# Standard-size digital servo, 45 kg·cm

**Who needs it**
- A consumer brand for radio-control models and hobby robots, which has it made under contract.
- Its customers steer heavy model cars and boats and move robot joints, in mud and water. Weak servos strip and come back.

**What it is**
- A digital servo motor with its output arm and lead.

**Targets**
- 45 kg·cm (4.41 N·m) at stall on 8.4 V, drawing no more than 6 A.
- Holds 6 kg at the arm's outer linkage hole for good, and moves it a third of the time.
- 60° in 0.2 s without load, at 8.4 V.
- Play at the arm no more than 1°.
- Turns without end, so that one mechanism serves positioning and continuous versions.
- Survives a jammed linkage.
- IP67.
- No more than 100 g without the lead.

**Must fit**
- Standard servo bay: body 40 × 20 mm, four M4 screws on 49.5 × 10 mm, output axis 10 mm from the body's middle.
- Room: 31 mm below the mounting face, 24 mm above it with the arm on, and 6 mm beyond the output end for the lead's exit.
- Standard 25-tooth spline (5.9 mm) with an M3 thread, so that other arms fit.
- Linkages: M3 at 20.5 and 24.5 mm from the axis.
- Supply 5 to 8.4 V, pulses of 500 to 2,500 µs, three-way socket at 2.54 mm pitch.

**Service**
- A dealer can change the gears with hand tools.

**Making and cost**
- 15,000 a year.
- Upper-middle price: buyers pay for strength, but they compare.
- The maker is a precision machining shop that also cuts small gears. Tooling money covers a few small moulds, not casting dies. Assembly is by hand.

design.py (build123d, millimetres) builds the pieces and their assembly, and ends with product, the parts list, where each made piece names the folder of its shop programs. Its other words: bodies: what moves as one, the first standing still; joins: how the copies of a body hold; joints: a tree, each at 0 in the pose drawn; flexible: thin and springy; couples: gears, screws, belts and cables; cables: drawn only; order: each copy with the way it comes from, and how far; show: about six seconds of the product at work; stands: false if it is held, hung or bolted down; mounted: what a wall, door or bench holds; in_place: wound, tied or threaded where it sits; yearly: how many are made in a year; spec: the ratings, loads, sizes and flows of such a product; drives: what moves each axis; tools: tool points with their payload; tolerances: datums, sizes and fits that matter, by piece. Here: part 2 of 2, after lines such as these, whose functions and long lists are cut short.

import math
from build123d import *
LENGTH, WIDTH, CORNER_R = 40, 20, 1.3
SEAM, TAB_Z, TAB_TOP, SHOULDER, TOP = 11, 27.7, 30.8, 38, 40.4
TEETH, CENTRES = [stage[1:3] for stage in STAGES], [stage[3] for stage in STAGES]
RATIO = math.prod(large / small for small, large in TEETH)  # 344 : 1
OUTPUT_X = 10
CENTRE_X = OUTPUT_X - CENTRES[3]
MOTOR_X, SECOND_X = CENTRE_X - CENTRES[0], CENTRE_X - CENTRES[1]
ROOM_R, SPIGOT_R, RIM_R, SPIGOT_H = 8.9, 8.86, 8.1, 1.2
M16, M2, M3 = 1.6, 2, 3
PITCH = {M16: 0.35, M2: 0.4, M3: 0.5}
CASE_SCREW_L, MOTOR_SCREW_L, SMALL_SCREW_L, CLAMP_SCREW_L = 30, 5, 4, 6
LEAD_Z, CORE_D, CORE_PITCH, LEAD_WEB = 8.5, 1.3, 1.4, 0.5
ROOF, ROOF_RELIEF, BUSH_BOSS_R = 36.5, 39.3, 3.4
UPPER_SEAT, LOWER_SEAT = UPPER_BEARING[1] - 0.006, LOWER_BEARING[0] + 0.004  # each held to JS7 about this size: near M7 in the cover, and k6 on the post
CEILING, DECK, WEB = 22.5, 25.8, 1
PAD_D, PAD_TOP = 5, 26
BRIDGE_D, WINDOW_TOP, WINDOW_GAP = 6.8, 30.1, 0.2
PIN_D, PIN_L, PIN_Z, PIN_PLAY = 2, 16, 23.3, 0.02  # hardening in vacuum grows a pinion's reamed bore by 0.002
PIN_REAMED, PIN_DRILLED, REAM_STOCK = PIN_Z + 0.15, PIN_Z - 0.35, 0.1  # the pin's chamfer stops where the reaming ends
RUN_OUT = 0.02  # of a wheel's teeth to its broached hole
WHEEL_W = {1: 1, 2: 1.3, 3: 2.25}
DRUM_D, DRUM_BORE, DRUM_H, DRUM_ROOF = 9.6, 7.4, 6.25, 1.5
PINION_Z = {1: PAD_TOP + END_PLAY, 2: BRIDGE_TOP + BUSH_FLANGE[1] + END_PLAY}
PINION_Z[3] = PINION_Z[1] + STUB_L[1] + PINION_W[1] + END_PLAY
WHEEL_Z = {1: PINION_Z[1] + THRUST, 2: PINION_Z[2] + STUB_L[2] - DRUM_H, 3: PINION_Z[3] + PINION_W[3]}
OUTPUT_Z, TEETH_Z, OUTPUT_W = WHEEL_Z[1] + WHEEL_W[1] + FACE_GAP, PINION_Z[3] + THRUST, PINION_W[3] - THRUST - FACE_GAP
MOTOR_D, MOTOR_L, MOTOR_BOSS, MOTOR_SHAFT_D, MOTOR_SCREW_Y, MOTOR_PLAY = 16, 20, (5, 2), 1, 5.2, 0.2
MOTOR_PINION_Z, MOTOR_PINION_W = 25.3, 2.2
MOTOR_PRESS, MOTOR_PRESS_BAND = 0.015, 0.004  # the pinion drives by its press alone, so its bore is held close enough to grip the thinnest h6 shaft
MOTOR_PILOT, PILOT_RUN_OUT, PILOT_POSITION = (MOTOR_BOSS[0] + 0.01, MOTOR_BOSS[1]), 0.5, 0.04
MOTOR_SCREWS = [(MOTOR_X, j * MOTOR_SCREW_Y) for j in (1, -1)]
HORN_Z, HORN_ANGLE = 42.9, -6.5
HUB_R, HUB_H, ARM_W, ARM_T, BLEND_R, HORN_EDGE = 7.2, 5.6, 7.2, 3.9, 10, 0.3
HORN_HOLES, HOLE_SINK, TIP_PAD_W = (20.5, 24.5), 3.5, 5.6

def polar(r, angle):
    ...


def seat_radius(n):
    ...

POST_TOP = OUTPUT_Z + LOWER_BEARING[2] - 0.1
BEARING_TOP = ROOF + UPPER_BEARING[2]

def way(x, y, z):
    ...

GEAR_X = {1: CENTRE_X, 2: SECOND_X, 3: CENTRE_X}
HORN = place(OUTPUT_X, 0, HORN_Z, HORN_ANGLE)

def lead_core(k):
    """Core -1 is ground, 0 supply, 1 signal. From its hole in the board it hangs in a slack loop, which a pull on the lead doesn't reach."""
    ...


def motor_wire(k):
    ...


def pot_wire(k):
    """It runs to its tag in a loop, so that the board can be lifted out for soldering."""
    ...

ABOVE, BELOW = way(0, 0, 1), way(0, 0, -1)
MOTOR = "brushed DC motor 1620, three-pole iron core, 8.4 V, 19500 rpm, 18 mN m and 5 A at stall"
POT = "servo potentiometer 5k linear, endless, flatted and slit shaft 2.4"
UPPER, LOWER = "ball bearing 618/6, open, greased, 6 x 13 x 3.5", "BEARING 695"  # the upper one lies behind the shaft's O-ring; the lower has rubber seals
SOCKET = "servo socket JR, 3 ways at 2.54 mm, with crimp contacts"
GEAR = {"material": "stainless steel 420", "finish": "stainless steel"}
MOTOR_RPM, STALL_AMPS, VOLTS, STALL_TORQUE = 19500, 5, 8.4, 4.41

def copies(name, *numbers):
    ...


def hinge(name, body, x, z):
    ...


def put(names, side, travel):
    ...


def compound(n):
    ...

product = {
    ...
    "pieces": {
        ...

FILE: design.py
        "Horn": {"folder": "horn", "material": "aluminium 6061-T6", "finish": "aluminium"},
        "Output gear": {"folder": "output_gear", **GEAR},
        **{f"{kind} {n}": {"folder": f"{kind.lower()}_{n}", **GEAR} for kind in ("Wheel", "Pinion") for n in (1, 2, 3)},
        "Motor pinion": {"folder": "motor_pinion", "material": "brass C360", "finish": "brass"},
        "Centre bush": {"folder": "centre_bush", "material": "brass C360", "finish": "brass"},
        "Second bush": {"folder": "second_bush", "material": "brass C360", "finish": "brass"},
        "Case gasket": {"folder": "case_gasket", "material": "silicone", "finish": "red rubber"},
        "Grommet": {"folder": "grommet", "material": "rubber EPDM", "finish": "black rubber"},
        "Control board": {"folder": "control_board", "material": "FR4", "finish": "green plastic"},
        "Motor": {"bought": MOTOR, "material": "steel", "finish": "zinc steel", "grams": 18,
                  "threads": [{"male": False, "d": M16, "pitch": PITCH[M16], "from": [0, y, 0], "to": [0, y, -2.5]} for _, y in MOTOR_SCREWS]},
        "Motor shaft": {"bought": MOTOR, "material": "steel", "finish": "steel", "grams": 0.2},
        "Potentiometer": {"bought": POT, "material": "PBT", "finish": "black plastic", "grams": 0.8},
        "Potentiometer shaft": {"bought": POT, "material": "brass", "finish": "brass", "grams": 0.5},
        "Upper bearing outer ring": {"bought": UPPER, "material": "bearing steel", "finish": "steel", "grams": 1.4},
        "Upper bearing inner ring": {"bought": UPPER, "material": "bearing steel", "finish": "steel", "grams": 0.5},
        "Lower bearing outer ring": {"bought": LOWER},
        "Lower bearing inner ring": {"bought": LOWER},
        "Centre pin": {"bought": "hardened precision dowel pin 2 m6 x 16, steel, length 0/-0.2", "material": "hardened steel, 60 HRC", "finish": "ground steel", "grams": 0.39},
        "Shaft seal": {"bought": "ORING 6x1", "material": "rubber NBR", "finish": "black rubber"},
        "Screw seal": {"bought": "ORING 2x0.5", "material": "rubber NBR", "finish": "black rubber"},
        "Case screw": {"bought": "servo case screw, cross-recessed pan head, M2 x 30", "material": "stainless steel 304", "finish": "stainless steel", "grams": 0.75,
                       "threads": [{"male": True, "d": M2, "pitch": PITCH[M2], "from": [0, 0, 8 - CASE_SCREW_L], "to": [0, 0, -CASE_SCREW_L]}]},
        "Motor screw": {"bought": "ISO7045 M1.6x5"},
        "Small screw": {"bought": "ISO7045 M1.6x4"},
        "Clamp screw": {"bought": "ISO4762 M2x6", "finish": "stainless steel"},
        "Plug": {"bought": SOCKET, "material": "PBT", "finish": "black plastic", "grams": 0.25},
        "Contact": {"bought": SOCKET, "material": "brass", "finish": "brass", "grams": 0.08},
        "Twist tie": {"bought": "twist tie, plastic-coated wire", "material": "PVC", "finish": "white plastic", "grams": 0.2, "flexible": True},
    },
    "bodies": {
        "case": ["Middle case-1"],
        "output": ["Output gear-1", "Horn-1", *copies("Clamp screw", 1, 2), "Upper bearing inner ring-1", "Lower bearing outer ring-1", "Potentiometer shaft-1"],
        **{f"gear {n}": [f"Wheel {n}-1", f"Pinion {n}-1"] for n in (1, 2, 3)},
        "rotor": ["Motor shaft-1", "Motor pinion-1"],
    },
    "joins": [
        *[[f"Pinion {n}-1", f"Wheel {n}-1", "press"] for n in (1, 2, 3)],
        ["Motor pinion-1", "Motor shaft-1", "press"],
        ["Centre bush-1", "Top cover-1", "press"], ["Second bush-1", "Top cover-1", "press"], ["Second bush-2", "Middle case-1", "press"],
        ["Lower bearing inner ring-1", "Middle case-1", "press"], ["Upper bearing outer ring-1", "Top cover-1", "press"],
        ["Potentiometer-1", "Middle case-1", "glue"],  # silicone; the screws hold it
        ["Horn-1", "Output gear-1", "clamp"],
        # The motor is held by its screws alone, and lies in heat-conducting paste that doesn't set, so that it comes out as a spare.
        # The screws go in with thread-locking compound, teeth, pin and bushes get lithium grease with MoS2 (NLGI 2), the O-rings silicone grease,
        # and the board is varnished: none of it is listed
    ],
    "joints": [
        # The output has no stop. Run endless, the pulse sets its speed; set to hold positions, it keeps to 270 degrees of the potentiometer's track
        hinge("output", "output", OUTPUT_X, ROOF),
        *[hinge(f"gear {n}", f"gear {n}", GEAR_X[n], PINION_Z[n] + 1.5) for n in (3, 2, 1)],
        hinge("rotor", "rotor", MOTOR_X, CEILING),
    ],
    "couples": [
        {"follows": follows, "drive": drive, "ratio": -TEETH[n][1] / TEETH[n][0], "between": [pinion, wheel]}
        for n, follows, drive, pinion, wheel in ((3, "gear 3", "output", "Pinion 3-1", "Output gear-1"), (2, "gear 2", "gear 3", "Pinion 2-1", "Wheel 3-1"),
                                                 (1, "gear 1", "gear 2", "Pinion 1-1", "Wheel 2-1"), (0, "rotor", "gear 1", "Motor pinion-1", "Wheel 1-1"))
    ],
    # Stall: lead and bridge leave the motor 4.7 A, and 17 mN m x 344 x 0.8 = 4.7 N m, sold as 45 kg cm; its working load is a third of that.
    # It holds that load for good (1.2 A, 2.4 W, 27 K in still air) and moves it (7 W of heat) for a third of the time. The speed is that without load.
    "drives": [{"joint": "output", "by": ["Motor-1", "Motor shaft-1"], "rated": round(STALL_TORQUE / 3, 2), "peak": STALL_TORQUE, "speed": round(MOTOR_RPM * 6 / RATIO), "brake": False}],
    "tools": [{"on": "Horn-1", "at": list((HORN * Pos(HORN_HOLES[1], 0, HUB_H / 2)).position), "payload_kg": 6}],
    # Supply rail: 5 to 8.4 V from the host's battery, 4.7 A at stall, by the lead's red and brown cores to J1. It feeds the gate drivers U3 and U4
    # and the bridge Q1 to Q4, which drives the motor by the two wires from J2 and returns through the shunt R3.
    # Logic rail: 3.3 V, 10 mA, from the regulator U2. It feeds the controller U1, the shunt's amplifier U5 and, by the three wires from J3, the potentiometer,
    # whose wiper U1 reads. The orange core brings U1 the pulse of 500 to 2500 us.
    # There is no brake, fan or stop button: the host cuts the supply. The heat leaves by the motor's pocket, the case and its tabs.
    # U1 reads the motor's current from U5, at 0.5 V an ampere, and sums its square above 1.6 A. After 30 A2 s (1.5 s of stall, 40 K in the winding) it holds
    # the current to 1.2 A, which still bears the working load; above 70 C on its own sensor it cuts the drive. Its program isn't part of this design.
    "cables": [
        *[{"d": CORE_D, "finish": colour, "through": lead_core(k)} for k, colour in ((-1, "#4a2620 plastic"), (0, "#d0202a plastic"), (1, "#f08a1e plastic"))],
        *[{"d": 1, "finish": colour, "through": motor_wire(k)} for k, colour in enumerate(("black plastic", "red plastic"))],
        *[{"d": 0.7, "finish": colour, "through": pot_wire(k)} for k, colour in enumerate(("red plastic", "white plastic", "black plastic"))],
    ],
    # The lead comes with its socket on, and goes through the grommet before it is soldered to the board: the socket is listed where it comes to rest
    "order": [
        {"put": ["Middle case-1"]}, put("Second bush-2", ABOVE, 5),
        compound(1), {"put": ["@gear 1"], "path": [[0, WINDOW_TOP - WHEEL_Z[1] - WHEEL_W[1] - 0.05, 0], [0, 0, 20]]},
        put("Centre pin-1", ABOVE, 12),
        {"group": "motor", "steps": [{"put": ["Motor-1", "Motor shaft-1"]}, put("Motor pinion-1", ABOVE, 5)]},
        put("@motor", BELOW, 22), put(copies("Motor screw", 1, 2), ABOVE, 12),
        put(["Potentiometer-1", "Potentiometer shaft-1"], BELOW, 28), put(copies("Small screw", 1, 2), BELOW, 20),
        put("Case gasket-1", BELOW, 12), put("Control board-1", BELOW, 10), put(copies("Small screw", 3, 4), BELOW, 12), put("Grommet-1", BELOW, 3),
        put(["Lower bearing inner ring-1", "Lower bearing outer ring-1"], ABOVE, 10),
        compound(2), put("@gear 2", ABOVE, 12),
        put("Output gear-1", ABOVE, 14),
        compound(3), put("@gear 3", ABOVE, 18),
        put("Case gasket-2", ABOVE, 22),
        {"group": "cover", "steps": [{"put": ["Top cover-1"]}, put("Shaft seal-1", BELOW, 16), put(["Upper bearing inner ring-1", "Upper bearing outer ring-1"], BELOW, 16),
                                     put(["Centre bush-1", "Second bush-1"], BELOW, 14)]},
        put("@cover", ABOVE, 22),
        {"group": "base", "steps": [{"put": ["Bottom case-1"]}, put(copies("Screw seal", 1, 2, 3, 4), BELOW, 5)]},
        put("@base", BELOW, 12), put(copies("Case screw", 1, 2, 3, 4), BELOW, 34),
        put("Horn-1", ABOVE, 8),
        *[put(f"Clamp screw-{k}", way(*polar(1, math.radians(HORN_ANGLE + side)), 0), 12) for k, side in ((1, -90), (2, 90))],
        put(["Plug-1", *copies("Contact", 1, 2, 3)], [0, 0, 1], 20),
        {"put": ["Twist tie-1"], "in_place": "tied"},
    ],
    "show": [{"move": {"output": -90}, "seconds": 1.2}, {"move": {"output": -175}, "seconds": 1.2}, {"move": {"output": -45}, "seconds": 1.2},
             {"move": {"output": -135}, "seconds": 1}, {"move": {"output": 5}, "seconds": 1.2}, {"move": {"output": 0}, "seconds": 0.3}],
    "stands": False, "mounted": ["Top cover-1"],
    "tolerances": {
        **{f"Wheel {n}": {"features": [{"at": [0, 0, z], "d": round(2 * seat_radius(n), 3), "size": "JS7", "position": RUN_OUT}]}
           for n, z in ((1, WHEEL_W[1] / 2), (2, DRUM_H - DRUM_ROOF / 2), (3, WHEEL_W[3] / 2))},
        "Middle case": {"datums": [[0, (WIDTH / 2 + SPIGOT_R) / 2, TAB_Z], [CENTRE_X, PIN_D / 2, (PIN_REAMED + PAD_TOP) / 2], [OUTPUT_X, LOWER_SEAT / 2, (OUTPUT_Z + POST_TOP) / 2]],
                        "features": [{"at": [MOTOR_X, 0, CEILING + MOTOR_PILOT[1] / 2], "d": MOTOR_PILOT[0], "size": "H7", "position": PILOT_POSITION},
                                     {"at": [OUTPUT_X, 0, (OUTPUT_Z + POST_TOP) / 2], "d": LOWER_SEAT, "size": "JS7"}]},
        "Top cover": {"features": [{"at": [OUTPUT_X, 0, (ROOF + BEARING_TOP) / 2], "d": UPPER_SEAT, "size": "JS7"}]},
        "Motor pinion": {"features": [{"at": [0, 0, MOTOR_PINION_W / 2], "d": MOTOR_SHAFT_D - MOTOR_PRESS, "size": [0, MOTOR_PRESS_BAND]}]},
    },
    # The watts are those of a stall; moving the working load it takes 13 W
    "spec": {"grams": 82, "volts": VOLTS, "watts": round(VOLTS * STALL_AMPS), "ip": 67, "loads": [{"joint": "output", "newton_metres": STALL_TORQUE}],
             "mates": [["Output gear-1", "M3"], ["Horn-1", "M3"]]},
}
